**Crane wheel block with end buffer**

**Who needs it**
- Builders of light cranes and transfer cars want a ready-made travel unit: one flanged wheel in a housing, with a buffer for the runway's end stop.
- Four blocks carry a crane. Two of them meet the stops together, at full speed.

**Duty**
- Wheel load 4,500 kg; side load a tenth of that.
- 40 m/min; at least 1,500 hours of running at full load.
- Drive torque up to 450 N m.
- Force at each end stop no more than 80 kN.
- Dusty halls; no regreasing of bearings.

**Size and mass, at rest**
- 380 mm long with buffer, 115 mm wide.
- Carriage underside at most 165 mm above the rail.
- 12 kg complete, so that one fitter can lift it.

**Must fit**
- Rail head up to 55 mm wide.
- Carriage plate 10 to 20 mm thick, with four M12 holes at 170 x 55 mm.
- Other mountings: two 21 mm pins, 175 apart, 40 above the axle; two M12 bolts through the side, 175 apart, 20 below the axle; two M12 bolts in each end, 50 apart, 37 below the axle.
- Gearbox shaft to DIN 5480, 35 x 2 x 30 x 16, entering from either side.
- End stop centred 100 mm above the rail.

**Setting and service**
- The block shifts at least 2.5 mm each way across the rail to set the gauge.
- A wheel is changed with the crane lifted no more than 15 mm, without losing the alignment.

**Business**
- 10,000 a year.
- Works cost at most 140 euros.
- The maker is a light-alloy foundry with a machine shop. Its pressure dies fill only thin walls. One fitter assembles each block at a bench.

---

## Loads at the rail and at the stop

Four wheels never share a load evenly, so I size for a tenth more than the brief: 49 kN on the wheel and 5 kN sideways.

The crane weighs up to 4 x 4,500 = 18,000 kg and meets two buffers at 0.667 m/s. Each takes 0.5 x 9,000 x 0.667² = 2.0 kJ.

## Where the bearings go, and where the housing opens

| Question | Chosen | Weighed against it | Why that loses |
|---|---|---|---|
| Bearing place | Inside the wheel, on fixed hubs | Beside the wheel, on a turning shaft | An 80 mm wheel plus two 22 mm bearings is 124 mm before any wall; the limit is 115 |
| Housing split | Deep body, thin cover | Two equal halves | The joint runs between the stud rows, so opening it frees two of the four studs |
| Bearing type | Sealed deep groove ball | Cylindrical roller | Needs separate seals and tolerates less tilt than aluminium hubs will give |
| Housing metal | Aluminium | Iron | The castings weigh about 3.5 kg; iron adds over 5 kg |
| Buffer | Cellular polyurethane | Solid rubber | Even if its force rose evenly, 80 kN takes 50 mm of stroke; at 40% squeeze that is 125 mm of rubber, about 0.7 kg heavier than the foam |

The fixed hubs are hollow. Their 40 mm opening lets the 35 mm shaft reach the wheel from either side.

## Bearings that set the wheel's diameter

Each bearing carries 24.5 kN. A 6212 has a static rating of 36 kN, so its safety is 36 / 24.5 = 1.47. The side load acts about 69 mm from the axle, on bearings 49 mm apart, and adds 5 x 69 / 49 = 7 kN to one of them: 36 / 31.5 = 1.14. A 6211, at 29 kN, falls below 1.

Life is (55.3 / 24.5)³ = 11.5 million turns. At 100 rpm that is about 1,910 hours. Under constant side load it is 890; with that load for a fifth of the running, 1 / (0.2 / 890 + 0.8 / 1,910) = 1,550. I ask the buyer whether it acts longer, and whether the bearings may then be changed early.

The 110 mm bearing leaves a rim 8.5 mm thick under a 127 mm tread. The outer rings turn under a fixed load, so they are pressed in. The inner rings stand still and slide onto 59.98 mm hubs.

## Getting the load into aluminium

Simple bending at the hub's root is small: 24.5 kN x 9.5 mm over a 60 x 41 mm tube gives 14 N/mm². The side wall flexes as well, and the root is a notch. I estimate up to 160 N/mm² there, against a design yield of 165, still to be tested. Three features ease it:

- The side wall thickens from 8 to 12.5 mm toward the hub, less a sunk field of 0.6 outside. The wheel's faces are dished 4.5 mm to make room.
- The root has a round undercut of 2.5 mm radius, cut into the shoulder and not into the hub.
- The cover's top pads are level with the body's, so each hub passes its load up to the carriage on its own side.

Two hollow spigots round the pin bores line up the hubs. One is relieved by 0.2 mm a side along the rail, so it locates in height only.

The hub's root has 3% in hand, too little under a crane, where 1.5 against yield is usual: 165 / 1.5 = 110 N/mm². The side walls must grow outward into the spare width, by an amount still to be worked out; that adds mass but lessens the hubs' tilt.

## A wheel without hardening

The cost aim decides for an unhardened ductile iron wheel over a forged, hardened one. The tread is 60 mm between flanges, for the 55 mm rail. Over the 54 mm of flat tread the pressure is at least 49,000 / (54 x 127) = 7.1 N/mm², which is high for unhardened iron in steady use. I cast the wheel in a 700 grade, which bears about 17% more than a 600 but is harder to cut. If 7.1 exceeds what is allowed at 100 rpm, still to be worked out, the tread must be hardened. The tread has still to be tested.

The yield of this grade allows 420 / 1.5 = 280 N/mm² at the rim's inner corner. A rim 7.5 mm thick would reach an estimated 310 there. At 8.5 mm it is 310 x 7.5 / 8.5 = 274, even if the stress falls only in proportion to the thickness; in bending it falls faster. That is 2% in hand on an estimate, and every turn loads the corner again: its fatigue must be worked out, and the rim thickened if it falls short.

The spline is cut straight into a boss 33 mm long. At 450 N m its flanks carry 450,000 / (16 x 1.8 x 16.4 x 30) = 32 N/mm², so it needs no steel insert.

## Studs that slide, then hold

Each stud screws through a loose nut in a channel under the top. Its slot allows 3 mm outward and 4.5 inward, so the block shifts 3 mm either way. At 80 N m a stud pulls 80 / (0.2 x 0.012) = 33 kN. Four give about 20 kN of grip at a friction of 0.15, against 5 kN of side load.

The studs stand 40 mm above the pads, enough for a 20 mm plate and a 12 mm nut.

## Stopping in 70 mm

The foam is 100 mm long and may shorten by 70. The mean force is 2,000 / 0.07 = 29 kN. Foam stiffens, so I allow 70 kN at the end of the stroke.

A steel disc carries the ribbed plastic base across the grooves in the end face. Its middle is flat, 90 mm across, and about 4,200 mm² of that bears between the grooves: 70,000 / 4,200 = 17 N/mm². The bolt only keeps the buffer in place.

## Pieces and how they are made

| Piece | Material | Process | What it asks of the shape |
|---|---|---|---|
| Body | Aluminium A356, T6 | Gravity die casting, milled | 1.5° on deep steel cores; channels from shell cores, without draft |
| Cover | Aluminium A356, T6 | Gravity die casting, milled | 2° draft; hub and spigots finished in one set-up |
| Wheel | Ductile iron GJS-700 | Sand casting, turned, broached | Spline runs through |
| Sliding nuts, end nut bars | Steel C45 | Sawn from flat bar, tapped | One constant section |
| Buffer bush | Steel 11SMnPb30 | Turned | Thread relief behind the collar |
| Buffer sleeve | Steel S235 | Sawn tube | Square ends |
| Buffer disc | Steel DC01 | Stamped, dished | One thickness |
| Buffer base | PA6-GF30 | Injection moulded round bolt and sleeve | 2 mm ribs, drafted pockets |
| Buffer | Polyurethane foam | Foamed onto the base | Taper |
| Type plate | PET film | Die cut | Rounded corners |

Ten thousand a year pays for steel dies. The end blocks are over 30 mm deep between wheel room and end face, too thick for our pressure dies, so both castings are poured by gravity.

**Bought:** two 6212 C3 sealed bearings, four M8 x 90 low-head screws with nuts, four M12 x 60 studs with serrated flange nuts, and one M12 x 20 buffer bolt.

## Assembly from the open side

1. Screw the bushes into the body and lay it on its closed side.
2. Slide in the end bars and sliding nuts; screw in the studs.
3. Press the bearings into the wheel and slide it onto the body's hub.
4. Fit the cover, stand the block on one end and put in nuts and screws from its two sides, tightening with a gauge pin through each pin bore.
5. Run on the flange nuts, put the disc on the buffer's bolt, screw in the buffer by hand and stick on the type plate.

## Check against the brief

| Target | Verdict |
|---|---|
| Wheel and side load | Not met, and still to be tested. Hub root close to yield, at up to 160 N/mm² where 110 is allowed; bearing safety 1.47, or 1.14 with side load; tread pressure high; the rim's inner corner estimated at up to 274 N/mm² where 280 is allowed by yield, with fatigue open |
| 1,500 h at full load | To be tested. Bearings 1,910 h rolling straight, but about 890 h if the side load never let up; tread wear and the fatigue of hub and rim also open |
| 450 N m | Met: 32 N/mm² on the spline, where yield allows 280 |
| 80 kN at the stop | To be tested: 70 kN assumed |
| Dusty halls, no regreasing | Met: bearings sealed against dust and greased for life |
| 380 long, 115 wide | Met: 342 and 103 over the buffer; the housing, at 98, may grow to 115 |
| Carriage at most 165 above rail | Met: 148.5 |
| 12 kg | To be weighed again: 11.0, which leaves 1.0 for thicker side walls |
| Rail, carriage, pins, bolts, shaft, stop | Met: tread 60 for a 55 rail; studs at 170 x 55, for plate up to 20; 21 mm pins 175 apart, 40 up; side bolts 175 apart, 20 down; end bolts 50 apart, 37 down; spline 35 x 2 x 30 x 16; buffer 63.5 + 36.5 = 100 above the rail |
| Shift of 2.5 mm | Met: 3 |
| Wheel change within 15 mm of lift | Met: the flanges reach 11.5 below the rail top; the body stays clamped |
| 140 euros | Not costed. Served by the unhardened wheel, ball bearings and sawn nuts |

Trade-offs, the first three still open:

- The hubs tilt under load, by an estimated 5 minutes of arc in the body and 12 in the cover. Ball bearings allow 10 to 16, so the cover side may have nothing in hand. The tilt must be worked out again with the thicker walls, and the cover stiffened further if need be.
- A 70 kN stop exceeds the studs' grip. The block can slip until the studs meet the sides of their 13 mm slots. Whether these bear the other 50 kN must be worked out; if not, I must ask the buyer for a stop on the carriage.
- The buffer stands 3 mm above the pads, so the carriage plate must not overhang that end. The buyer has yet to agree.
- The buffer can hide a prying slot, so the cover also has two M12 jacking threads.

The model below still has the thinner side walls. I won't release it until they are thickened, the hubs, rim and tread are tested, the buffer's force at full stroke is measured, the open sums and the costing are done, and the buyer has answered on the bearings and the carriage.

design.py (build123d, millimetres) builds the pieces and their assembly, and ends with product, the parts list, where each made piece names the folder of its shop programs.

FILE: design.py
"""Crane wheel block, size 127: a flanged wheel on two ball bearings in a cast aluminium body and cover, with top studs and an end buffer."""
from functools import cache
from math import acos, copysign, cos, degrees, radians, tan

from build123d import *


# Body and cover: origin on the axle in the side face, x along the rail, y up, z inward
LENGTH, WIDTH, TOP, BOTTOM = 220, 98, 85, 53.5
COVER_T = 10
BODY_T = WIDTH - COVER_T
STOCK = 1  # for machining
DRAFT, CORE_DRAFT, LOW_DRAFT = 0.6, 1.5, 2  # the body's outside, which side blocks form; its deep steel cores; all that is shallow
SHELL_L, SHELL_TOP, SHELL_R, EDGE_R = 216, 83.8, 9, 3
PAD_X, PAD_START, PAD_R, PAD_STOCK = 46, 4, 2, 1.8  # raised pads that make the top and end faces
COVER_SET_BACK = 0.6  # its ends stay behind the end faces; its top pads are flush, and bear
FIELD_W, FIELD_LOW, FIELD_HIGH, FIELD_SINK, FIELD_DRAFT = 132, -29, 55, 0.6, 15  # sunk field between the side pads
GROOVES, GROOVE_PITCH, GROOVE_W, GROOVE_DEPTH = 6, 21.5, 5.5, 1.8
PRY_Y, PRY_H, PRY_W, PRY_DEPTH = 16, 22, 5.5, 8  # slot to lever the cover off
PIN_AT, PIN_D = [(87.5, 40)], 21.03  # 21 F8
SIDE_AT, SIDE_D = [(87.5, -20)], 13
SCREW_AT, BRACKET_AT, SCREW_HOLE = [(58.5, 69.5), (77.5, -40)], [(92, 11)], 9
THROUGH = [(PIN_AT, PIN_D), (SIDE_AT, SIDE_D), (SCREW_AT + BRACKET_AT, SCREW_HOLE)]
PEG_AT, PEG_D, HEX_AF = [(97.5, -5)], 9.8, 14.2
HEX_DEPTH, HEAD_SINK, HEAD_SEAT_D = 7.2, 7.3, 13.5  # cast pockets, and the faced seats of the screw heads in them
NUT_SINK, NUT_POCKET_AF, NUT_POCKET_R = 7.2, 13.4, 1.25  # milled pockets that keep the cover's nuts from turning
STUD_X, STUD_Y, STUD_SLOT_Y, STUD_SLOT_L, STUD_SLOT_W = 85, 27.5, 26.75, 19.5, 13
ALIGN_X, ALIGN_Y, ALIGN_L, ALIGN_W, ALIGN_FLOOR = 43, 28.5, 14, 10, 81.5
END_Y, END_PITCH, END_SLOT_L, END_SLOT_W = -37, 50, 17, 14
BUFFER_Y = 36.5  # 100 above the rail
HUB_BORE, HUB_MOUTH_R, HUB_DRAFT = 40, 5, 2  # opening for the drive shaft, at its inner end
HUB_D, HUB_END, LEAD_IN = 59.98, 31.5, 0.5  # bearing seat 60 g7: the standing inner ring slides on
SHOULDER_D, SHOULDER_Z = 72, 13.55  # the shoulders take up part of the bearings' own end play, so that the balls steady the hubs
UNDERCUT_R, UNDERCUT_DEPTH = 2.5, 1  # a round undercut eases the hub's root
SPIGOT_D, SPIGOT_H, SPIGOT_PLAY, SPIGOT_LEAD, SEAT_DEPTH = 30, 10, 0.05, 1, 10.5  # they locate the cover
SPIGOT_RELIEF = 0.2  # off each side of one spigot, along the rail, so that it locates in height only
WALL, HUB_WALL, HUB_WALL_R = 8, 12.5, (55, 63)  # the side walls thicken toward the hubs, into the wheel's dished faces
ROOM_R, ROOM_MOUTH, MOUTH_R, BODY_FILLET, COVER_FILLET = 78.5, 136, 6, 4, 2.5  # the wheel's room at the joint face
FLOOR, FLOOR_R, CHANNEL_R, POCKET_ROOM = 6.5, 1, 2, 1  # ends of the top channels; the cover's pockets stay clear of the nuts
ROOF, CHANNEL_FLOOR, CHANNEL_W = 79, 65, 32  # top channel, parallel to the top face
END_WALL, BAR_ROOM_W, BAR_ROOM_T = 105, 21, 11  # end channel, parallel to the end face

# Wheel: origin in its middle, z along the axle
TREAD_D, TREAD_W, FLANGE_D, WHEEL_W, FLANK, ROOT_R, RIM_R = 127, 60, 150, 80, 6, 3, 2.5
BEARING_BORE, BEARING_D, BEARING_W, BEARING_R, INNER_RING_D, SEAL_D, BALL_D = 60, 110, 22, 1.5, 76, 94, 15.9  # 6212
DISH_R, BEARING_SINK = (56, 64), 4.5  # the bearings lie sunk in dished faces
POCKET_D, RELIEF_D, RELIEF_DEPTH = 109.97, 98, 2  # 110 N7, with a cast relief behind the seal and the inner ring
POCKET_R = 1.2  # the rim's root, inside the bearing's corner
BOSS_D, BOSS_W, BOSS_DRAFT = 54, 33, 3
SPLINE_D, MODULE, TEETH, SPACE = 35, 2, 16, 3.65  # DIN 5480 N35 x 2 x 30 x 16 x 9H
SPLINE_BORE = SPLINE_D - 2 * MODULE
WEAR_AT, WEAR_D, WEAR_DEPTH = 68, 6, 4  # a flange that is worn to half breaks through here

# Nuts, studs and plate
NUT_NOSE, NUT_TAIL, NUT_W, NUT_T, NUT_R = 11, 24, 30, 12, 1  # two tails meet at a pitch of 48, so no thread leaves its slot
BAR_L, BAR_W, BAR_T, BAR_R = 71, 20, 10, 1.5  # it follows its bolts to the ends of their slots
BAR_TRAVEL = (BODY_T - COVER_T - BAR_L) / 2
BUSH_D, BUSH_PITCH, BUSH_L, BUSH_LEAD, BUSH_NECK_D, BUSH_NECK_L = 16, 1, 11.3, 0.6, 14.7, 1.5  # M16 x 1
COLLAR_D, COLLAR_T, COLLAR_SEAT_D, COLLAR_SINK = 17.6, 1.2, 18, 1.3  # the bush is tightened on its collar, short of the pin bore
BUSH_TAPPED, BUSH_DRILLED = 13.5, 15.5
M12, M12_PITCH, M12_CORE, M12_SINK, M12_AF, STUD_L = 12, 1.75, 10.2, 13, 18, 60
M8, M8_PITCH, M8_AF, SCREW_L, SCREW_HEAD_T, M8_NUT_T = 8, 1.25, 13, 90, 5, 6.8
FLANGE_NUT_D, FLANGE_NUT_T, FLANGE_NUT_EDGE, NUT_OFF = 26, 12, 1.8, 42  # at that height a nut is off its stud
PLATE_L, PLATE_W, PLATE_T, PLATE_R, PLATE_Y = 56, 15, 0.2, 1, -5.75

# Buffer: origin on the end face, z toward its nose
DISC_D, DISC_T, DISC_HOLE, DISH, RIM_GAP = 101, 3, 13, 2.5, 0.7
DISH_IN, DISH_OUT = 45, 49.5  # base and disc bear on their flat middle only
BASE_D, BASE_FRONT, BASE_WALL, BASE_LAND, BASE_POCKET, BUFFER_TURN = 102, 18, 4, 16, 49, 40
BASE_RINGS, BASE_RIBS, RIB_T, CELL_R, KEY_AT, KEY_D, KEY_HEAD = [45, 34, 23, 12], 8, 2, 0.8, 28, 4, 6
BOLT_L, BOLT_HEAD_T = 20, 7.5
SLEEVE_D, SLEEVE_WALL, SLEEVE_L = 16, 1.5, 6  # the bolt clamps the disc through steel
BOLT_Z = DISC_T + SLEEVE_L
FOAM_D, NOSE_D, FOAM_L, NOSE_R, BUMP_R = 103, 95, 100, 3, 4.5
BUMP_RINGS = [(40, 18), (27, 12), (14, 6)]

AXLE = FLANGE_D / 2
UP = (Align.CENTER, Align.CENTER, Align.MIN)
DOWN = (Align.CENTER, Align.CENTER, Align.MAX)


def both(points):
    """The places at both ends of the block."""
    return [(side * x, y) for x, y in points for side in (1, -1)]


def facing_out(z):
    """A sketch plane that looks toward the side face."""
    return Plane((0, 0, z), x_dir=(-1, 0, 0), z_dir=(0, 0, -1))


def slope(length, angle):
    return length * tan(radians(angle))


def outline(length, top, radius):
    """The housing seen along the axle."""
    with BuildSketch() as sketch:
        with Locations((0, (top - BOTTOM) / 2)):
            RectangleRounded(length, top + BOTTOM, radius)
    return sketch.sketch


def field():
    """The cross between the side pads."""
    with BuildSketch() as sketch:
        Rectangle(2 * PAD_X, LENGTH)
        with Locations((0, (FIELD_LOW + FIELD_HIGH) / 2)):
            Rectangle(FIELD_W, FIELD_HIGH - FIELD_LOW)
        fillet(sketch.vertices(), 1.5)
    return sketch.sketch


def grooves():
    """Six grooves across each end."""
    with BuildSketch() as sketch:
        with Locations((0, (TOP - BOTTOM) / 2)), GridLocations(LENGTH + 2 * GROOVE_W - 2 * GROOVE_DEPTH, GROOVE_PITCH, 2, GROOVES):
            RectangleRounded(2 * GROOVE_W, GROOVE_W, GROOVE_DEPTH)
    return sketch.sketch


@cache
def body_blank():
    """The body's outer form, as cast."""
    joint = BODY_T + STOCK
    with BuildPart() as blank:
        with BuildSketch(facing_out(joint)):
            add(outline(SHELL_L, SHELL_TOP, SHELL_R))
        extrude(amount=joint + STOCK, taper=DRAFT)
        fillet(blank.edges().group_by(Axis.Z)[0], EDGE_R)
        with BuildSketch(facing_out(joint)):
            add(outline(LENGTH + 2 * PAD_STOCK, TOP + PAD_STOCK, PAD_R + PAD_STOCK))
            Rectangle(2 * PAD_X, LENGTH, mode=Mode.SUBTRACT)
        extrude(amount=joint - PAD_START, taper=DRAFT)
        with BuildSketch(Plane.XY.offset(PAD_START)):
            add(grooves())
        extrude(amount=joint, taper=DRAFT, mode=Mode.SUBTRACT)
    return blank.part


@cache
def cover_blank():
    """The cover's outer form, as cast."""
    joint = COVER_T + STOCK
    with BuildPart() as blank:
        with BuildSketch(facing_out(joint)):
            add(outline(LENGTH - 2 * COVER_SET_BACK, TOP + PAD_STOCK, PAD_R + PAD_STOCK))
        extrude(amount=joint + STOCK, taper=LOW_DRAFT)
        fillet(blank.edges().group_by(Axis.Z)[0], EDGE_R)
        with BuildSketch(Plane.XY.offset(-STOCK)):
            add(grooves())
            with Locations((0, SHELL_TOP - STOCK)):
                Rectangle(2 * PAD_X, TOP, align=(Align.CENTER, Align.MIN))
        extrude(amount=joint + STOCK, taper=LOW_DRAFT, mode=Mode.SUBTRACT)
    return blank.part


def hexagon_pockets(places, depth):
    with BuildPart() as pockets:
        with BuildSketch(Plane.XY.offset(-STOCK)), Locations(both(places)):
            RegularPolygon(HEX_AF / 2, 6, major_radius=False)
        extrude(amount=STOCK + depth, taper=LOW_DRAFT)
    return pockets.part


def head_pockets():
    return hexagon_pockets(SCREW_AT, HEAD_SINK - STOCK)


def side_hollows():
    """Cast from the side face: sunk field, bracket pockets, peg holes, and the hub's opening with its rounded mouth."""
    mouth = HUB_BORE / 2 + slope(HUB_END, HUB_DRAFT)
    with BuildPart() as hollows:
        with BuildSketch(Plane.XZ) as section:
            Polygon((0, 0), (SHOULDER_D / 2, 0), (SHOULDER_D / 2, FIELD_SINK), (mouth, FIELD_SINK), (HUB_BORE / 2, HUB_END + STOCK), (0, HUB_END + STOCK), align=None)
            fillet(section.vertices().sort_by_distance((mouth, FIELD_SINK))[0], HUB_MOUTH_R)
        revolve(axis=Axis.Z)
        with BuildSketch(Plane.XY.offset(-STOCK)):
            add(field())
        extrude(amount=STOCK + FIELD_SINK, taper=FIELD_DRAFT)
        with BuildSketch(Plane.XY.offset(-STOCK)), Locations(both(PEG_AT)):
            Circle(PEG_D / 2)
        extrude(amount=STOCK + HEX_DEPTH, taper=LOW_DRAFT)
        add(hexagon_pockets(BRACKET_AT, HEX_DEPTH))
    return hollows.part


def room(joint, draft, radius):
    """Cast from the joint face: the wheel's room, open below."""
    with BuildPart() as part:
        with BuildSketch(facing_out(joint)) as shape:
            Circle(ROOM_R)
            Rectangle(ROOM_MOUTH, ROOM_R + MOUTH_R, align=(Align.CENTER, Align.MAX))
            fillet(shape.vertices().filter_by_position(Axis.Y, -BOTTOM, -1), MOUTH_R)
        extrude(amount=joint - WALL, taper=draft)
        fillet(part.edges().group_by(Axis.Z)[0], radius)
    return part.part


def top_channels(extra=0):
    with BuildSketch() as sketch, Locations(both([(STUD_X, (ROOF + CHANNEL_FLOOR) / 2)])):
        RectangleRounded(CHANNEL_W + 2 * extra, ROOF - CHANNEL_FLOOR + 2 * extra, CHANNEL_R + extra)
    return sketch.sketch


def channels(end):
    """Shell cores form the four channels without draft, so that the nuts seat flat and square."""
    with BuildPart() as cores:
        with BuildSketch(Plane.XY.offset(FLOOR)):
            add(top_channels())
        extrude(amount=end - FLOOR)
        with BuildSketch(Plane.XY.offset(COVER_T)), Locations(both([(END_WALL - BAR_ROOM_T / 2, END_Y)])):
            RectangleRounded(BAR_ROOM_T, BAR_ROOM_W, CHANNEL_R)
        extrude(amount=end - COVER_T)
        fillet([edge for core in cores.solids() for edge in core.edges().group_by(Axis.Z)[0]], FLOOR_R)
    return cores.part


def core_pins(plane):
    """The pin bores and side holes are cored from both faces to the middle."""
    with BuildPart() as pins:
        with BuildSketch(plane):
            for places, d in (PIN_AT, PIN_D), (SIDE_AT, SIDE_D):
                with Locations(both(places)):
                    Circle(d / 2 - STOCK)
        extrude(amount=BODY_T / 2 + STOCK, taper=CORE_DRAFT)
    return pins.part


def hub(joint, draft):
    """As cast, with its shoulder and the thick middle of the side wall, which ends at the housing's underside."""
    shoulder, root = SHOULDER_Z + STOCK, HUB_D / 2 + 1.5 * STOCK
    with BuildPart() as part:
        with BuildSketch(Plane.XZ) as section:
            Polygon((0, WALL), (HUB_WALL_R[1], WALL), (HUB_WALL_R[0], HUB_WALL), (SHOULDER_D / 2 + 3, HUB_WALL), (SHOULDER_D / 2, shoulder),
                    (root, shoulder), (root - 0.7, HUB_END + STOCK), (0, HUB_END + STOCK), align=None)
            fillet(section.vertices().sort_by_distance((root, shoulder))[0], 2)
        revolve(axis=Axis.Z)
        for lean in draft, -draft:
            split(bisect_by=Plane((0, -BOTTOM, joint), z_dir=(0, 1, slope(1, lean))))
    return part.part


@cache
def body_casting():
    joint = BODY_T + STOCK
    with BuildPart() as part:
        add(body_blank())
        add([room(joint, CORE_DRAFT, BODY_FILLET), channels(joint)], mode=Mode.SUBTRACT)
        with BuildSketch(facing_out(joint)), Locations(both([(LENGTH / 2, PRY_Y)])):
            RectangleRounded(2 * PRY_DEPTH, PRY_H, 1.5)
        extrude(amount=PRY_W + STOCK, taper=LOW_DRAFT, mode=Mode.SUBTRACT)
        add(hub(joint, DRAFT))
        add([side_hollows(), head_pockets()], mode=Mode.SUBTRACT)
        for plane in Plane.XY.offset(-STOCK), facing_out(joint):
            add(core_pins(plane), mode=Mode.SUBTRACT)
    return part.part


@cache
def cover_casting():
    joint = COVER_T + STOCK
    with BuildPart() as part:
        add(cover_blank())
        add(room(joint, LOW_DRAFT, COVER_FILLET), mode=Mode.SUBTRACT)
        with BuildSketch(facing_out(joint)):
            add(top_channels(POCKET_ROOM))
        extrude(amount=joint - FLOOR, taper=LOW_DRAFT, mode=Mode.SUBTRACT)
        with BuildSketch(Plane.XY.offset(joint)), Locations(both(PIN_AT)):
            Circle(SPIGOT_D / 2 + 1.5 * STOCK)
        extrude(amount=SPIGOT_H, taper=LOW_DRAFT)
        add(hub(joint, LOW_DRAFT))
        add(side_hollows(), mode=Mode.SUBTRACT)
    return part.part


def side_cuts():
    """Machined on body and cover alike: side pads, bearing seat and through holes."""
    r, out, root = HUB_D / 2, SHOULDER_D / 2 + 3, SHOULDER_Z - UNDERCUT_DEPTH + UNDERCUT_R
    with BuildPart() as cuts:
        with BuildSketch(Plane.XZ):
            Polygon((0, HUB_END), (r - LEAD_IN, HUB_END), (r, HUB_END - LEAD_IN), (r, root), (r + UNDERCUT_R, SHOULDER_Z), (out, SHOULDER_Z),
                    (out, HUB_END + 2 * STOCK), (0, HUB_END + 2 * STOCK), align=None)
            with Locations((r + UNDERCUT_R, root)):
                Circle(UNDERCUT_R)
        revolve(axis=Axis.Z)
        Box(2 * LENGTH, 2 * LENGTH, 2 * STOCK, align=DOWN)
        for places, d in THROUGH:
            with Locations(both(places)):
                Cylinder(d / 2, WIDTH, align=UP)
    return cuts.part


def make_body():
    top = Plane((0, TOP, WIDTH / 2), x_dir=(1, 0, 0), z_dir=(0, 1, 0))
    ends = [Plane((side * LENGTH / 2, 0, WIDTH / 2), x_dir=(0, 0, -side), z_dir=(side, 0, 0)) for side in (1, -1)]
    with BuildPart() as body:
        add(body_casting())
        with Locations((0, TOP)):
            Box(LENGTH, LENGTH, BODY_T, align=(Align.CENTER, Align.MAX, Align.MIN), mode=Mode.INTERSECT)
        add(side_cuts(), mode=Mode.SUBTRACT)
        with Locations((0, 0, BODY_T)), Locations(both(PIN_AT)):
            CounterSinkHole(SPIGOT_D / 2, SPIGOT_D / 2 + LEAD_IN, SEAT_DEPTH, 90)
        with Locations(both(SCREW_AT)):
            Cylinder(HEAD_SEAT_D / 2, HEAD_SINK, align=UP, mode=Mode.SUBTRACT)
        with BuildSketch(top), GridLocations(2 * STUD_X, 2 * STUD_SLOT_Y, 2, 2):
            SlotOverall(STUD_SLOT_L, STUD_SLOT_W, rotation=90)
        extrude(amount=ROOF - 1 - TOP, mode=Mode.SUBTRACT)
        with BuildSketch(top), GridLocations(2 * ALIGN_X, 2 * ALIGN_Y, 2, 2):
            SlotOverall(ALIGN_L, ALIGN_W)
        extrude(amount=ALIGN_FLOOR - TOP, mode=Mode.SUBTRACT)
        with BuildSketch(*ends), Locations((0, END_Y)), GridLocations(END_PITCH, 0, 2, 1):
            SlotOverall(END_SLOT_L, END_SLOT_W)
        extrude(amount=END_WALL - 1 - LENGTH / 2, mode=Mode.SUBTRACT)
        with Locations(*ends), Locations((0, BUFFER_Y)):
            CounterBoreHole((BUSH_D - BUSH_PITCH) / 2, BUSH_D / 2, BUSH_TAPPED, BUSH_DRILLED)
            Hole(COLLAR_SEAT_D / 2, COLLAR_SINK)
    return body.part


def spigot(relief):
    r = (SPIGOT_D - SPIGOT_PLAY) / 2
    with BuildPart() as part:
        with BuildSketch():
            with Locations((relief, 0)):
                Circle(r)
            with Locations((-relief, 0)):
                Circle(r, mode=Mode.INTERSECT)
        extrude(amount=SPIGOT_H)
        chamfer(part.edges().group_by(Axis.Z)[-1], SPIGOT_LEAD)
    return part.part


def make_cover():
    with BuildPart() as cover:
        add(cover_casting())
        split(bisect_by=Plane.XZ.offset(-TOP))
        with BuildSketch(Plane.XY.offset(COVER_T)):
            Rectangle(2 * LENGTH, 2 * LENGTH)
            Circle(HUB_WALL_R[1], mode=Mode.SUBTRACT)
        extrude(amount=SPIGOT_H + 2 * STOCK, mode=Mode.SUBTRACT)
        for (x, y), relief in zip(both(PIN_AT), (SPIGOT_RELIEF, 0)):
            with Locations((x, y, COVER_T)):
                add(spigot(relief))
        add(side_cuts(), mode=Mode.SUBTRACT)
        with BuildSketch() as pockets:
            with Locations(both(SCREW_AT)):
                RegularPolygon(NUT_POCKET_AF / 2, 6, major_radius=False)
            fillet(pockets.vertices(), NUT_POCKET_R)
        extrude(amount=NUT_SINK, mode=Mode.SUBTRACT)
        with Locations(both(PEG_AT)):
            Hole(M12 / 2)  # tapped for two screws that jack the cover off evenly
    return cover.part


def spline_flank(count):
    """Points on the involute flank of a tooth space that lies along x, from the bore outward."""
    pitch_r, pressure, start = MODULE * TEETH / 2, radians(30), SPLINE_BORE / 2 - 0.1
    half = SPACE / (2 * pitch_r) + tan(pressure) - pressure
    points = []
    for r in (start + (SPLINE_D / 2 - start) * k / (count - 1) for k in range(count)):
        roll = acos(pitch_r * cos(pressure) / r)
        points.append(Vector(r, 0).rotate(Axis.Z, degrees(half - tan(roll) + roll)))
    return points


def spline():
    flank = spline_flank(3)
    other = [Vector(p.X, -p.Y) for p in flank]
    with BuildSketch() as space:
        with BuildLine():
            ThreePointArc(flank)
            RadiusArc(flank[-1], other[-1], SPLINE_D / 2)
            ThreePointArc(other)
            Line(other[0], flank[0])
        make_face()
    with BuildSketch() as sketch:
        Circle(SPLINE_BORE / 2)
        with PolarLocations(0, TEETH):
            add(space.sketch)
    return sketch.sketch


def rim():
    """Corners of the running profile from the middle outward: radius, z and the rounding."""
    flank = TREAD_W / 2 + slope((FLANGE_D - TREAD_D) / 2, FLANK)
    return [(TREAD_D / 2, TREAD_W / 2, ROOT_R), (FLANGE_D / 2, flank, RIM_R), (FLANGE_D / 2, WHEEL_W / 2, RIM_R)]


def web():
    """Corners of the cast relief between the bearing's shoulder and the boss: radius, z and the rounding."""
    floor = WHEEL_W / 2 - BEARING_SINK - BEARING_W - RELIEF_DEPTH
    return [(RELIEF_D / 2 - RELIEF_DEPTH, floor, 3), (BOSS_D / 2 + slope(BOSS_W / 2 - floor, BOSS_DRAFT), floor, 3)]


def pocket():
    """The turned profile from the flange's face down to the bearing's shoulder: radius, z and, at the rim's root, the rounding."""
    face, r = WHEEL_W / 2, POCKET_D / 2
    mouth = face - BEARING_SINK
    return [(DISH_R[1], face), (DISH_R[0], mouth), (r, mouth - 1), (r, mouth - BEARING_W, POCKET_R), (RELIEF_D / 2, mouth - BEARING_W)]


def boss():
    """The boss's turned face and the lead-in of the spline: radius and z."""
    return [(BOSS_D / 2, BOSS_W / 2), (SPLINE_D / 2 + 0.5, BOSS_W / 2), (SPLINE_BORE / 2, BOSS_W / 2 - 1.5)]


def make_wheel():
    face = WHEEL_W / 2
    with BuildPart() as wheel:
        with BuildSketch(Plane.XZ) as section:
            Polygon((SPLINE_BORE / 2, 0), (TREAD_D / 2, 0), *[c[:2] for c in rim() + pocket() + web() + boss()], align=None)
            for r, z, radius in rim() + [pocket()[-2]] + web():
                fillet(section.vertices().sort_by_distance((r, z))[0], radius)
            mirror(about=Plane.XZ)
        revolve(axis=Axis.Z)
        extrude(spline(), face, both=True, mode=Mode.SUBTRACT)
        with Locations((0, WEAR_AT, face - WEAR_DEPTH)):
            Cylinder(WEAR_D / 2, WEAR_DEPTH, align=UP, mode=Mode.SUBTRACT)
        with Locations((0, WEAR_AT, WEAR_DEPTH - face)):
            Cylinder(WEAR_D / 2, WEAR_DEPTH, align=DOWN, mode=Mode.SUBTRACT)
    return wheel.part


def make_sliding_nut():
    with BuildPart() as nut:
        with Locations((0, (NUT_TAIL - NUT_NOSE) / 2)):
            Box(NUT_W, NUT_NOSE + NUT_TAIL, NUT_T, align=DOWN)
        fillet(nut.edges().filter_by(Axis.Y), NUT_R)
        CounterSinkHole(M12 / 2, M12_SINK / 2, counter_sink_angle=90)
    return nut.part


def make_end_nut_bar():
    with BuildPart() as bar:
        Box(BAR_L, BAR_W, BAR_T)
        fillet(bar.edges().filter_by(Axis.X), BAR_R)
        with GridLocations(END_PITCH, 0, 2, 1):
            Hole(M12 / 2)
    return bar.part


def make_buffer_bush():
    with BuildPart() as bush:
        Cylinder(BUSH_D / 2, BUSH_L, align=DOWN)
        chamfer(bush.edges().sort_by(Axis.Z)[0], BUSH_LEAD)
        Cylinder(COLLAR_D / 2, COLLAR_T + BUSH_NECK_L, align=DOWN, mode=Mode.SUBTRACT)
        Cylinder(BUSH_NECK_D / 2, COLLAR_T + BUSH_NECK_L, align=DOWN)
        Cylinder(COLLAR_D / 2, COLLAR_T, align=DOWN)
        CounterSinkHole(M12 / 2, M12_SINK / 2, counter_sink_angle=90)
    return bush.part


def make_type_plate():
    with BuildPart() as plate:
        with BuildSketch():
            RectangleRounded(PLATE_L, PLATE_W, PLATE_R)
        extrude(amount=PLATE_T)
    return plate.part


def dish(inner, outer, z, rise=DISH):
    """A dished face as a line of (r, z)."""
    return [(inner, z), (DISH_IN, z), (DISH_OUT, z + rise), (outer, z + rise)]


def make_buffer_disc():
    with BuildPart() as disc:
        with BuildSketch(Plane.XZ):
            Polygon(*dish(DISC_HOLE / 2, DISC_D / 2, 0), *reversed(dish(DISC_HOLE / 2, DISC_D / 2, DISC_T)), align=None)
        revolve(axis=Axis.Z)
    return disc.part


def make_buffer_sleeve():
    with BuildPart() as sleeve:
        Cylinder(SLEEVE_D / 2, SLEEVE_L, align=DOWN)
        Hole(SLEEVE_D / 2 - SLEEVE_WALL)
    return sleeve.part


def base_insert():
    """The room that bolt and sleeve take in the base."""
    with BuildPart() as insert, Locations((0, 0, BOLT_Z)):
        add(make_buffer_bolt())
        Cylinder(SLEEVE_D / 2, SLEEVE_L, align=DOWN)
    return insert.part


def foam_keys():
    """The foam runs through holes in the base's plate and forms a head behind each."""
    with BuildPart() as keys:
        with Locations((0, 0, BASE_FRONT - BASE_WALL)), PolarLocations(KEY_AT, BASE_RIBS):
            Cylinder(KEY_D / 2, BASE_WALL, align=UP)
            Sphere(KEY_HEAD / 2)
    return keys.part


def base_pockets():
    """Four pockets open to the rim, two beside each narrow land."""
    r = BASE_D / 2
    with BuildSketch() as outer:
        Circle(r - RIB_T)
        with PolarLocations(0, 2):
            Polygon((0, 0), (r + 3, -slope(r + 3, BASE_POCKET)), (r + 3, slope(r + 3, BASE_POCKET)), align=None)
        with GridLocations(0, BASE_LAND - RIB_T, 1, 2):
            Rectangle(2 * BASE_D, RIB_T, mode=Mode.SUBTRACT)
        with GridLocations(2 * (r + RIB_T), 0, 2, 1):
            Rectangle(4 * RIB_T, BASE_LAND, mode=Mode.SUBTRACT)
        for turn in BASE_POCKET, 90, -BASE_POCKET:
            Rectangle(2 * BASE_D, RIB_T, rotation=turn, mode=Mode.SUBTRACT)
        Circle(BASE_RINGS[0], mode=Mode.SUBTRACT)
    with BuildSketch() as pockets:
        for outside, inside in zip(BASE_RINGS, BASE_RINGS[1:]):
            Circle(outside - RIB_T)
            Circle(inside, mode=Mode.SUBTRACT)
        with PolarLocations(0, BASE_RIBS // 2, 180 / BASE_RIBS, 180):
            Rectangle(BASE_D, RIB_T, mode=Mode.SUBTRACT)
        add(outer.sketch)
        fillet(pockets.vertices(), 1.5 * CELL_R)
    return pockets.sketch


def make_buffer_base():
    with BuildPart() as pockets:
        with BuildSketch(Plane.XY.offset(DISC_T)):
            add(base_pockets())
        extrude(amount=BASE_FRONT - BASE_WALL - DISC_T, taper=1)
        fillet(pockets.edges().group_by(Axis.Z)[-1], CELL_R)
    with BuildPart() as base:
        with BuildSketch(Plane.XZ):
            Polygon(*dish(0, BASE_D / 2 - slope(BASE_FRONT - DISC_T, 1), DISC_T, DISH + RIM_GAP), (BASE_D / 2, BASE_FRONT), (0, BASE_FRONT), align=None)
        revolve(axis=Axis.Z)
        add(pockets.part, mode=Mode.SUBTRACT)
        add(foam_keys(), mode=Mode.SUBTRACT)
        add(base_insert(), mode=Mode.SUBTRACT)
    return base.part


def make_buffer():
    nose = BASE_FRONT + FOAM_L
    with BuildPart() as foam:
        with Locations((0, 0, BASE_FRONT)):
            Cone(FOAM_D / 2, NOSE_D / 2, FOAM_L, align=UP)
        fillet(foam.edges().sort_by(Axis.Z)[-1], NOSE_R)
        for radius, count in BUMP_RINGS + [(0, 1)]:
            with Locations((0, 0, nose - 0.5)), PolarLocations(radius, count, 180 / count):
                Sphere(BUMP_R)
        add(foam_keys())
    return foam.part


# Standard parts
def hexagon(across, height):
    with BuildPart() as part:
        with BuildSketch():
            RegularPolygon(across / 2, 6, major_radius=False)
        extrude(amount=height)
    return part.part


def make_inner_ring():
    with BuildPart() as ring:
        Cylinder(INNER_RING_D / 2, BEARING_W, align=UP)
        Hole(BEARING_BORE / 2)
        fillet(ring.edges().filter_by(GeomType.CIRCLE).group_by(SortBy.RADIUS)[0], BEARING_R)
        with Locations((0, 0, BEARING_W / 2)):
            Torus((BEARING_BORE + BEARING_D) / 4, BALL_D / 2 + 0.05, mode=Mode.SUBTRACT)
    return ring.part


def make_outer_ring():
    with BuildPart() as ring:
        Cylinder(BEARING_D / 2, BEARING_W, align=UP)
        fillet(ring.edges().filter_by(GeomType.CIRCLE), BEARING_R)
        Hole(SEAL_D / 2)
        with Locations((0, 0, BEARING_W / 2)):
            Cylinder(SEAL_D / 2, BEARING_W - 0.6)  # seals
            Hole(INNER_RING_D / 2 + 0.05)
            Torus((BEARING_BORE + BEARING_D) / 4, BALL_D / 2)  # balls
    return ring.part


def make_housing_screw():
    with BuildPart() as screw:
        Cylinder(M8_AF / 2, SCREW_HEAD_T, align=UP)
        chamfer(screw.edges().sort_by(Axis.Z)[-1], 0.7)
        Cylinder(M8 / 2, SCREW_L, align=DOWN)
        chamfer(screw.edges().sort_by(Axis.Z)[0], 0.6)
        with Locations((0, 0, SCREW_HEAD_T - 3.3)):
            add(hexagon(6, M8), mode=Mode.SUBTRACT)
    return screw.part


def make_housing_nut():
    with BuildPart() as nut:
        add(hexagon(M8_AF, M8_NUT_T))
        Hole(M8 / 2)
    return nut.part


def make_stud():
    with BuildPart() as stud:
        Cylinder(M12 / 2, STUD_L, align=DOWN)
        chamfer(stud.edges().filter_by(GeomType.CIRCLE), 0.6)
        with Locations((0, 0, -8)):
            add(hexagon(6, M12), mode=Mode.SUBTRACT)
    return stud.part


def make_flange_nut():
    """The teeth under its flange are left plain."""
    with BuildPart() as nut:
        add(hexagon(M12_AF, FLANGE_NUT_T))
        Cone(M12_AF / 2 + slope(FLANGE_NUT_T, 60), M12_AF / 2 - 0.5, FLANGE_NUT_T, align=UP, mode=Mode.INTERSECT)
        Cylinder(FLANGE_NUT_D / 2, FLANGE_NUT_EDGE, align=UP)
        with Locations((0, 0, FLANGE_NUT_EDGE)):
            Cone(FLANGE_NUT_D / 2, M12_AF / 2 - 0.5, 2, align=UP)
        Hole(M12 / 2)
    return nut.part


def make_buffer_bolt():
    with BuildPart() as bolt:
        add(hexagon(M12_AF, BOLT_HEAD_T))
        Cylinder(M12 / 2, BOLT_L, align=DOWN)
        chamfer(bolt.edges().sort_by(Axis.Z)[0], 0.6)
    return bolt.part


if __name__ == "__main__":
    axle = Pos(0, 0, AXLE) * Rot(90, 0, 0)
    near, far = axle * Rot(0, 180, 0) * Pos(0, 0, -WIDTH / 2), axle * Pos(0, 0, -WIDTH / 2)
    ends = [Plane((side * LENGTH / 2, 0, AXLE), x_dir=(0, side, 0), z_dir=(side, 0, 0)).location for side in (-1, 1)]
    buffer = ends[0] * Pos(0, BUFFER_Y) * Rot(0, 0, 90 - BUFFER_TURN)
    # Each stud: x, y and how far its flange nut stands above the top
    studs = [(-STUD_X, -STUD_Y, 20), (-STUD_X, STUD_Y, 7), (STUD_X, -STUD_Y, 6), (STUD_X, STUD_Y, 12)]

    def travel(y):
        """How far the stud at y moves to the ends of its slot."""
        return [copysign(STUD_SLOT_Y, y) - y + way * (STUD_SLOT_L - M12) / 2 for way in (-1, 1)]

    inner_ring, outer_ring, screw, nut = make_inner_ring(), make_outer_ring(), make_housing_screw(), make_housing_nut()
    sliding_nut, stud, flange_nut, bar, bush = make_sliding_nut(), make_stud(), make_flange_nut(), make_end_nut_bar(), make_buffer_bush()
    assembly = Compound(children=[
        near * make_body(),  # Body-1
        far * make_cover(),  # Cover-1
        axle * make_wheel(),  # Wheel-1
        *[side * Pos(0, 0, SHOULDER_Z) * inner_ring for side in (near, far)],  # Inner ring
        *[side * Pos(0, 0, (WIDTH - WHEEL_W) / 2 + BEARING_SINK) * outer_ring for side in (near, far)],  # Outer ring
        *[near * Pos(x, y, HEAD_SINK) * Rot(180, 0, 0) * screw for x, y in both(SCREW_AT)],  # Housing screw
        *[far * Pos(-x, y, NUT_SINK - M8_NUT_T) * nut for x, y in both(SCREW_AT)],  # Housing nut
        *[Pos(x, y, AXLE + ROOF) * Rot(0, 0, 180 * (y > 0)) * sliding_nut for x, y, _ in studs],  # Sliding nut
        *[Pos(x, y, AXLE + CHANNEL_FLOOR + STUD_L) * stud for x, y, _ in studs],  # Stud
        *[Pos(x, y, AXLE + TOP + up) * flange_nut for x, y, up in studs],  # Flange nut
        *[end * Pos(0, END_Y, END_WALL - BAR_ROOM_T / 2 - LENGTH / 2) * bar for end in ends],  # End nut bar
        *[end * Pos(0, BUFFER_Y, COLLAR_T - COLLAR_SINK) * bush for end in ends],  # Buffer bush
        buffer * make_buffer_disc(),  # Buffer disc-1
        buffer * Pos(0, 0, BOLT_Z) * make_buffer_bolt(),  # Buffer bolt-1
        buffer * Pos(0, 0, BOLT_Z) * make_buffer_sleeve(),  # Buffer sleeve-1
        buffer * make_buffer_base(),  # Buffer base-1
        buffer * make_buffer(),  # Buffer-1
        ends[1] * Pos(0, PLATE_Y) * make_type_plate(),  # Type plate-1
    ])

    def copies(name, count):
        return [f"{name}-{n + 1}" for n in range(count)]

    def thread(start, end, d=M12, pitch=M12_PITCH, male=False):
        return [{"male": male, "d": d, "pitch": pitch, "from": [0, 0, start], "to": [0, 0, end]}]

    def turns(rise):
        return 360 * rise / M12_PITCH

    grey, numbered = "#b4bbbd paint", list(enumerate(studs, 1))
    bearing = {"bought": "deep groove ball bearing 6212 C3 sealed, 60 x 110 x 22, 55.3 kN", "material": "bearing steel 100Cr6", "finish": "ground steel"}

    def half_fits(joint, spigot_z):
        """Body and cover are measured from the joint face and the round spigot."""
        x, y = PIN_AT[0]
        return {"datums": [[0, (ROOM_R + SHELL_TOP) / 2, joint], [copysign(x, joint - spigot_z), y + SPIGOT_D / 2, spigot_z]],
                "features": [{"at": [0, HUB_D / 2, HUB_END - 5], "size": [-0.02, 0.01]},  # 60 g7
                             {"at": [0, SHOULDER_D / 2, SHOULDER_Z], "place": 0.04},
                             *[{"at": [side * x, y + PIN_D / 2, COVER_T / 2], "size": [-0.01, 0.023]} for side in (1, -1)]]}  # 21 F8

    shoulder = pocket()[-1][1]
    seats = [[0, POCKET_D / 2, side * (shoulder + BEARING_W / 2)] for side in (1, -1)]
    wheel_fits = {"datums": [seats[0], [WEAR_AT, 0, WHEEL_W / 2]],
                  "features": [*[{"at": at, "size": [-0.015, 0.02]} for at in seats],  # 110 N7
                               *[{"at": [0, RELIEF_D / 2 + 2, side * shoulder], "place": 0.03} for side in (1, -1)]]}
    product = {
        "name": "Crane wheel block, size 127, with end buffer",
        "yearly": 10000,
        "pieces": {
            "Body": {"folder": "body", "material": "aluminium A356", "finish": grey},  # both quenched and aged to T6
            "Cover": {"folder": "cover", "material": "aluminium A356", "finish": grey},
            "Wheel": {"folder": "wheel", "material": "ductile iron GJS-700", "finish": "#d9d6c9 paint", "inside": "cast iron"},
            "Sliding nut": {"folder": "sliding_nut", "material": "steel C45", "finish": "zinc steel", "threads": thread(0, -NUT_T)},
            "End nut bar": {"folder": "end_nut_bar", "material": "steel C45", "finish": "zinc steel"},
            "Buffer bush": {"folder": "buffer_bush", "material": "free-cutting steel 11SMnPb30", "finish": "zinc steel",
                            "threads": thread(0, -BUSH_L) + thread(-COLLAR_T - BUSH_NECK_L, -BUSH_L, BUSH_D, BUSH_PITCH, True)},
            "Buffer sleeve": {"folder": "buffer_sleeve", "material": "mild steel S235", "finish": "zinc steel"},
            "Buffer disc": {"folder": "buffer_disc", "material": "steel DC01", "finish": "zinc steel"},
            "Buffer base": {"folder": "buffer_base", "material": "PA6-GF30", "finish": "#222224 plastic"},
            "Buffer": {"folder": "buffer", "material": "foam", "finish": "#4a483e plastic"},  # cellular polyurethane
            "Type plate": {"folder": "type_plate", "material": "PET", "finish": "#c4c4c0 plastic"},
            "Inner ring": {**bearing, "grams": 200},
            "Outer ring": {**bearing, "grams": 580},  # balls and seals are drawn solid
            # The low heads leave the tips under the cover's pads; tightened to 18 N m, with thread locker
            "Housing screw": {"bought": f"low head socket screw DIN 6912 M8 x {SCREW_L}, class 10.9, zinc flake", "material": "steel, class 10.9", "finish": "#77756a paint",
                              "grams": 38, "threads": thread(22 - SCREW_L, -SCREW_L, M8, M8_PITCH, True)},
            "Housing nut": {"bought": "ISO4032 M8", "finish": "zinc steel"},
            "Stud": {"bought": f"stud bolt DIN 976-1 M12 x {STUD_L} with hexagon socket, class 10.9, zinc flake", "material": "steel, class 10.9", "finish": "zinc steel",
                     "grams": 42, "threads": thread(0, -STUD_L, male=True)},
            "Buffer bolt": {"bought": "ISO4017 M12x20", "finish": "zinc steel"},  # it has medium thread locker, the bushes high-strength
            "Flange nut": {"bought": "serrated flange nut M12, class 10, zinc flake, DIN 6923", "material": "steel, class 10", "finish": "zinc steel",
                           "grams": 22.3, "threads": thread(0, FLANGE_NUT_T)},
        },
        "bodies": {"housing": ["Body-1"], "wheel": ["Wheel-1", *copies("Outer ring", 2)], **{f"bar {n}": [f"End nut bar-{n}"] for n in (1, 2)},
                   **{f"stud {n}": [f"Sliding nut-{n}", f"Stud-{n}"] for n, _ in numbered}, **{f"nut {n}": [f"Flange nut-{n}"] for n, _ in numbered}},
        # The inner rings slide onto the hubs and lie against their shoulders
        "joins": [["Outer ring-1", "Wheel-1", "press"], ["Outer ring-2", "Wheel-1", "press"],
                  ["Buffer base-1", "Buffer bolt-1", "overmould"], ["Buffer base-1", "Buffer sleeve-1", "overmould"],
                  ["Buffer-1", "Buffer base-1", "overmould"], ["Type plate-1", "Body-1", "glue"]],
        "joints": [
            {"name": "wheel", "type": "hinge", "on": "housing", "moves": "wheel", "at": [0, 0, AXLE], "axis": [0, 1, 0]},
            # A stud stands on its channel's floor and jacks its nut against the roof; it is slackened to slide, and on the crane its flange nut clamps it
            *[{"name": f"gauge {n}", "type": "slide", "on": "housing", "moves": f"stud {n}", "at": [x, y, AXLE + ROOF], "axis": [0, 1, 0], "range": travel(y),
               "holds_by": [f"Sliding nut-{n}", "Body-1"]} for n, (x, y, _) in numbered],
            *[{"name": f"clamp {n}", "type": "screw", "on": f"stud {n}", "moves": f"nut {n}", "at": [x, y, AXLE + TOP + up], "axis": [0, 0, 1], "pitch": M12_PITCH,
               "range": [turns(-up), turns(NUT_OFF - up)], "comes_out": True} for n, (x, y, up) in numbered],
            # An end bar floats in its channel until a fitting is bolted to it
            *[{"name": f"end gauge {n}", "type": "slide", "on": "housing", "moves": f"bar {n}", "at": [side * (END_WALL - BAR_ROOM_T / 2), 0, AXLE + END_Y],
               "axis": [0, 1, 0], "range": [-BAR_TRAVEL, BAR_TRAVEL]} for n, side in ((1, -1), (2, 1))],
        ],
        "stops": [*[{"joint": f"gauge {n}", "at": end, "between": [f"Stud-{n}", "Body-1"]} for n, (_, y, _) in numbered for end in travel(y)],
                  *[{"joint": f"end gauge {n}", "at": way * BAR_TRAVEL, "between": [f"End nut bar-{n}", half]} for n in (1, 2) for way, half in ((-1, "Body-1"), (1, "Cover-1"))],
                  # On the crane the carriage plate lies between nut and body
                  *[{"joint": f"clamp {n}", "at": turns(-up), "between": [f"Flange nut-{n}", "Body-1"]} for n, (_, _, up) in numbered]],
        "order": [
            {"put": ["Body-1"]},
            {"put": ["Buffer bush-1"], "from": [-1, 0, 0], "travel": 15},
            {"put": ["Buffer bush-2"], "from": [1, 0, 0], "travel": 15},
            {"put": copies("End nut bar", 2) + copies("Sliding nut", 4), "from": [0, 1, 0], "travel": 100},
            {"put": copies("Stud", 4), "from": [0, 0, 1], "travel": 40},
            {"group": "wheel set", "steps": [
                {"put": ["Wheel-1"]},
                {"put": ["Outer ring-1", "Inner ring-1"], "from": [0, -1, 0], "travel": 35},
                {"put": ["Outer ring-2", "Inner ring-2"], "from": [0, 1, 0], "travel": 35}]},
            {"put": ["@wheel set"], "from": [0, 1, 0], "travel": 100},
            {"put": ["Cover-1"], "from": [0, 1, 0], "travel": 40},
            {"put": copies("Housing nut", 4), "from": [0, 1, 0], "travel": 15},
            {"put": copies("Housing screw", 4), "from": [0, -1, 0], "travel": 105},  # tightened with a gauge pin through each pin bore
            {"put": copies("Flange nut", 4), "from": [0, 0, 1], "travel": 45},
            {"group": "buffer", "steps": [  # base and foam are moulded on
                {"put": ["Buffer bolt-1"]},
                {"put": ["Buffer sleeve-1"], "from": [1, 0, 0], "travel": 25},
                {"put": ["Buffer base-1"], "from": [-1, 0, 0], "travel": 30},
                {"put": ["Buffer-1"], "from": [-1, 0, 0], "travel": 20},
                {"put": ["Buffer disc-1"], "from": [1, 0, 0], "travel": 25}]},
            {"put": ["@buffer"], "from": [-1, 0, 0], "travel": 25},
            {"put": ["Type plate-1"], "from": [1, 0, 0], "travel": 10},
        ],
        "show": [{"move": {f"gauge {n}": 3 for n, _ in numbered}, "seconds": 0.8},
                 {"move": {f"clamp {n}": turns(10 - up) for n, (_, _, up) in numbered}, "seconds": 1.5},
                 {"move": {"wheel": 720}, "seconds": 4, "steady": True}],
        "tolerances": {"Body": half_fits(BODY_T, BODY_T - SPIGOT_H / 2), "Cover": half_fits(COVER_T, COVER_T + SPIGOT_H / 2), "Wheel": wheel_fits},
        "stands": False, "mounted": ["Body-1"], "part_of": "crane end carriage",
        "carries": [{"on": ["Wheel-1"], "newtons": 49000, "way": [0, 0, 1]}],
        "spec": {"size": [LENGTH + BASE_FRONT + FOAM_L + BUMP_R, FOAM_D, None], "grams": 11000,
                 "loads": [{"on": "Wheel-1", "newtons": 5000, "way": [0, 1, 0], "at": [0, TREAD_W / 2, (FLANGE_D - TREAD_D) / 4]},
                           # The foam spreads the blow over the whole base
                           {"on": "Buffer base-1", "newtons": 70000, "way": [1, 0, 0], "at": [-LENGTH / 2 - BASE_FRONT, 0, AXLE + BUFFER_Y]}],
                 "mates": [["Stud-1", "M12"], ["Buffer bush-2", "M12"], ["End nut bar-2", "M12"], ["Wheel-1", "DIN 5480 N35x2x30x16"],
                           ["Body-1", "pin bores 21 F8 at 175"], ["Body-1", "shaft seat 6212"], ["Cover-1", "shaft seat 6212"], ["Wheel-1", "housing seat 6212"]]},
    }
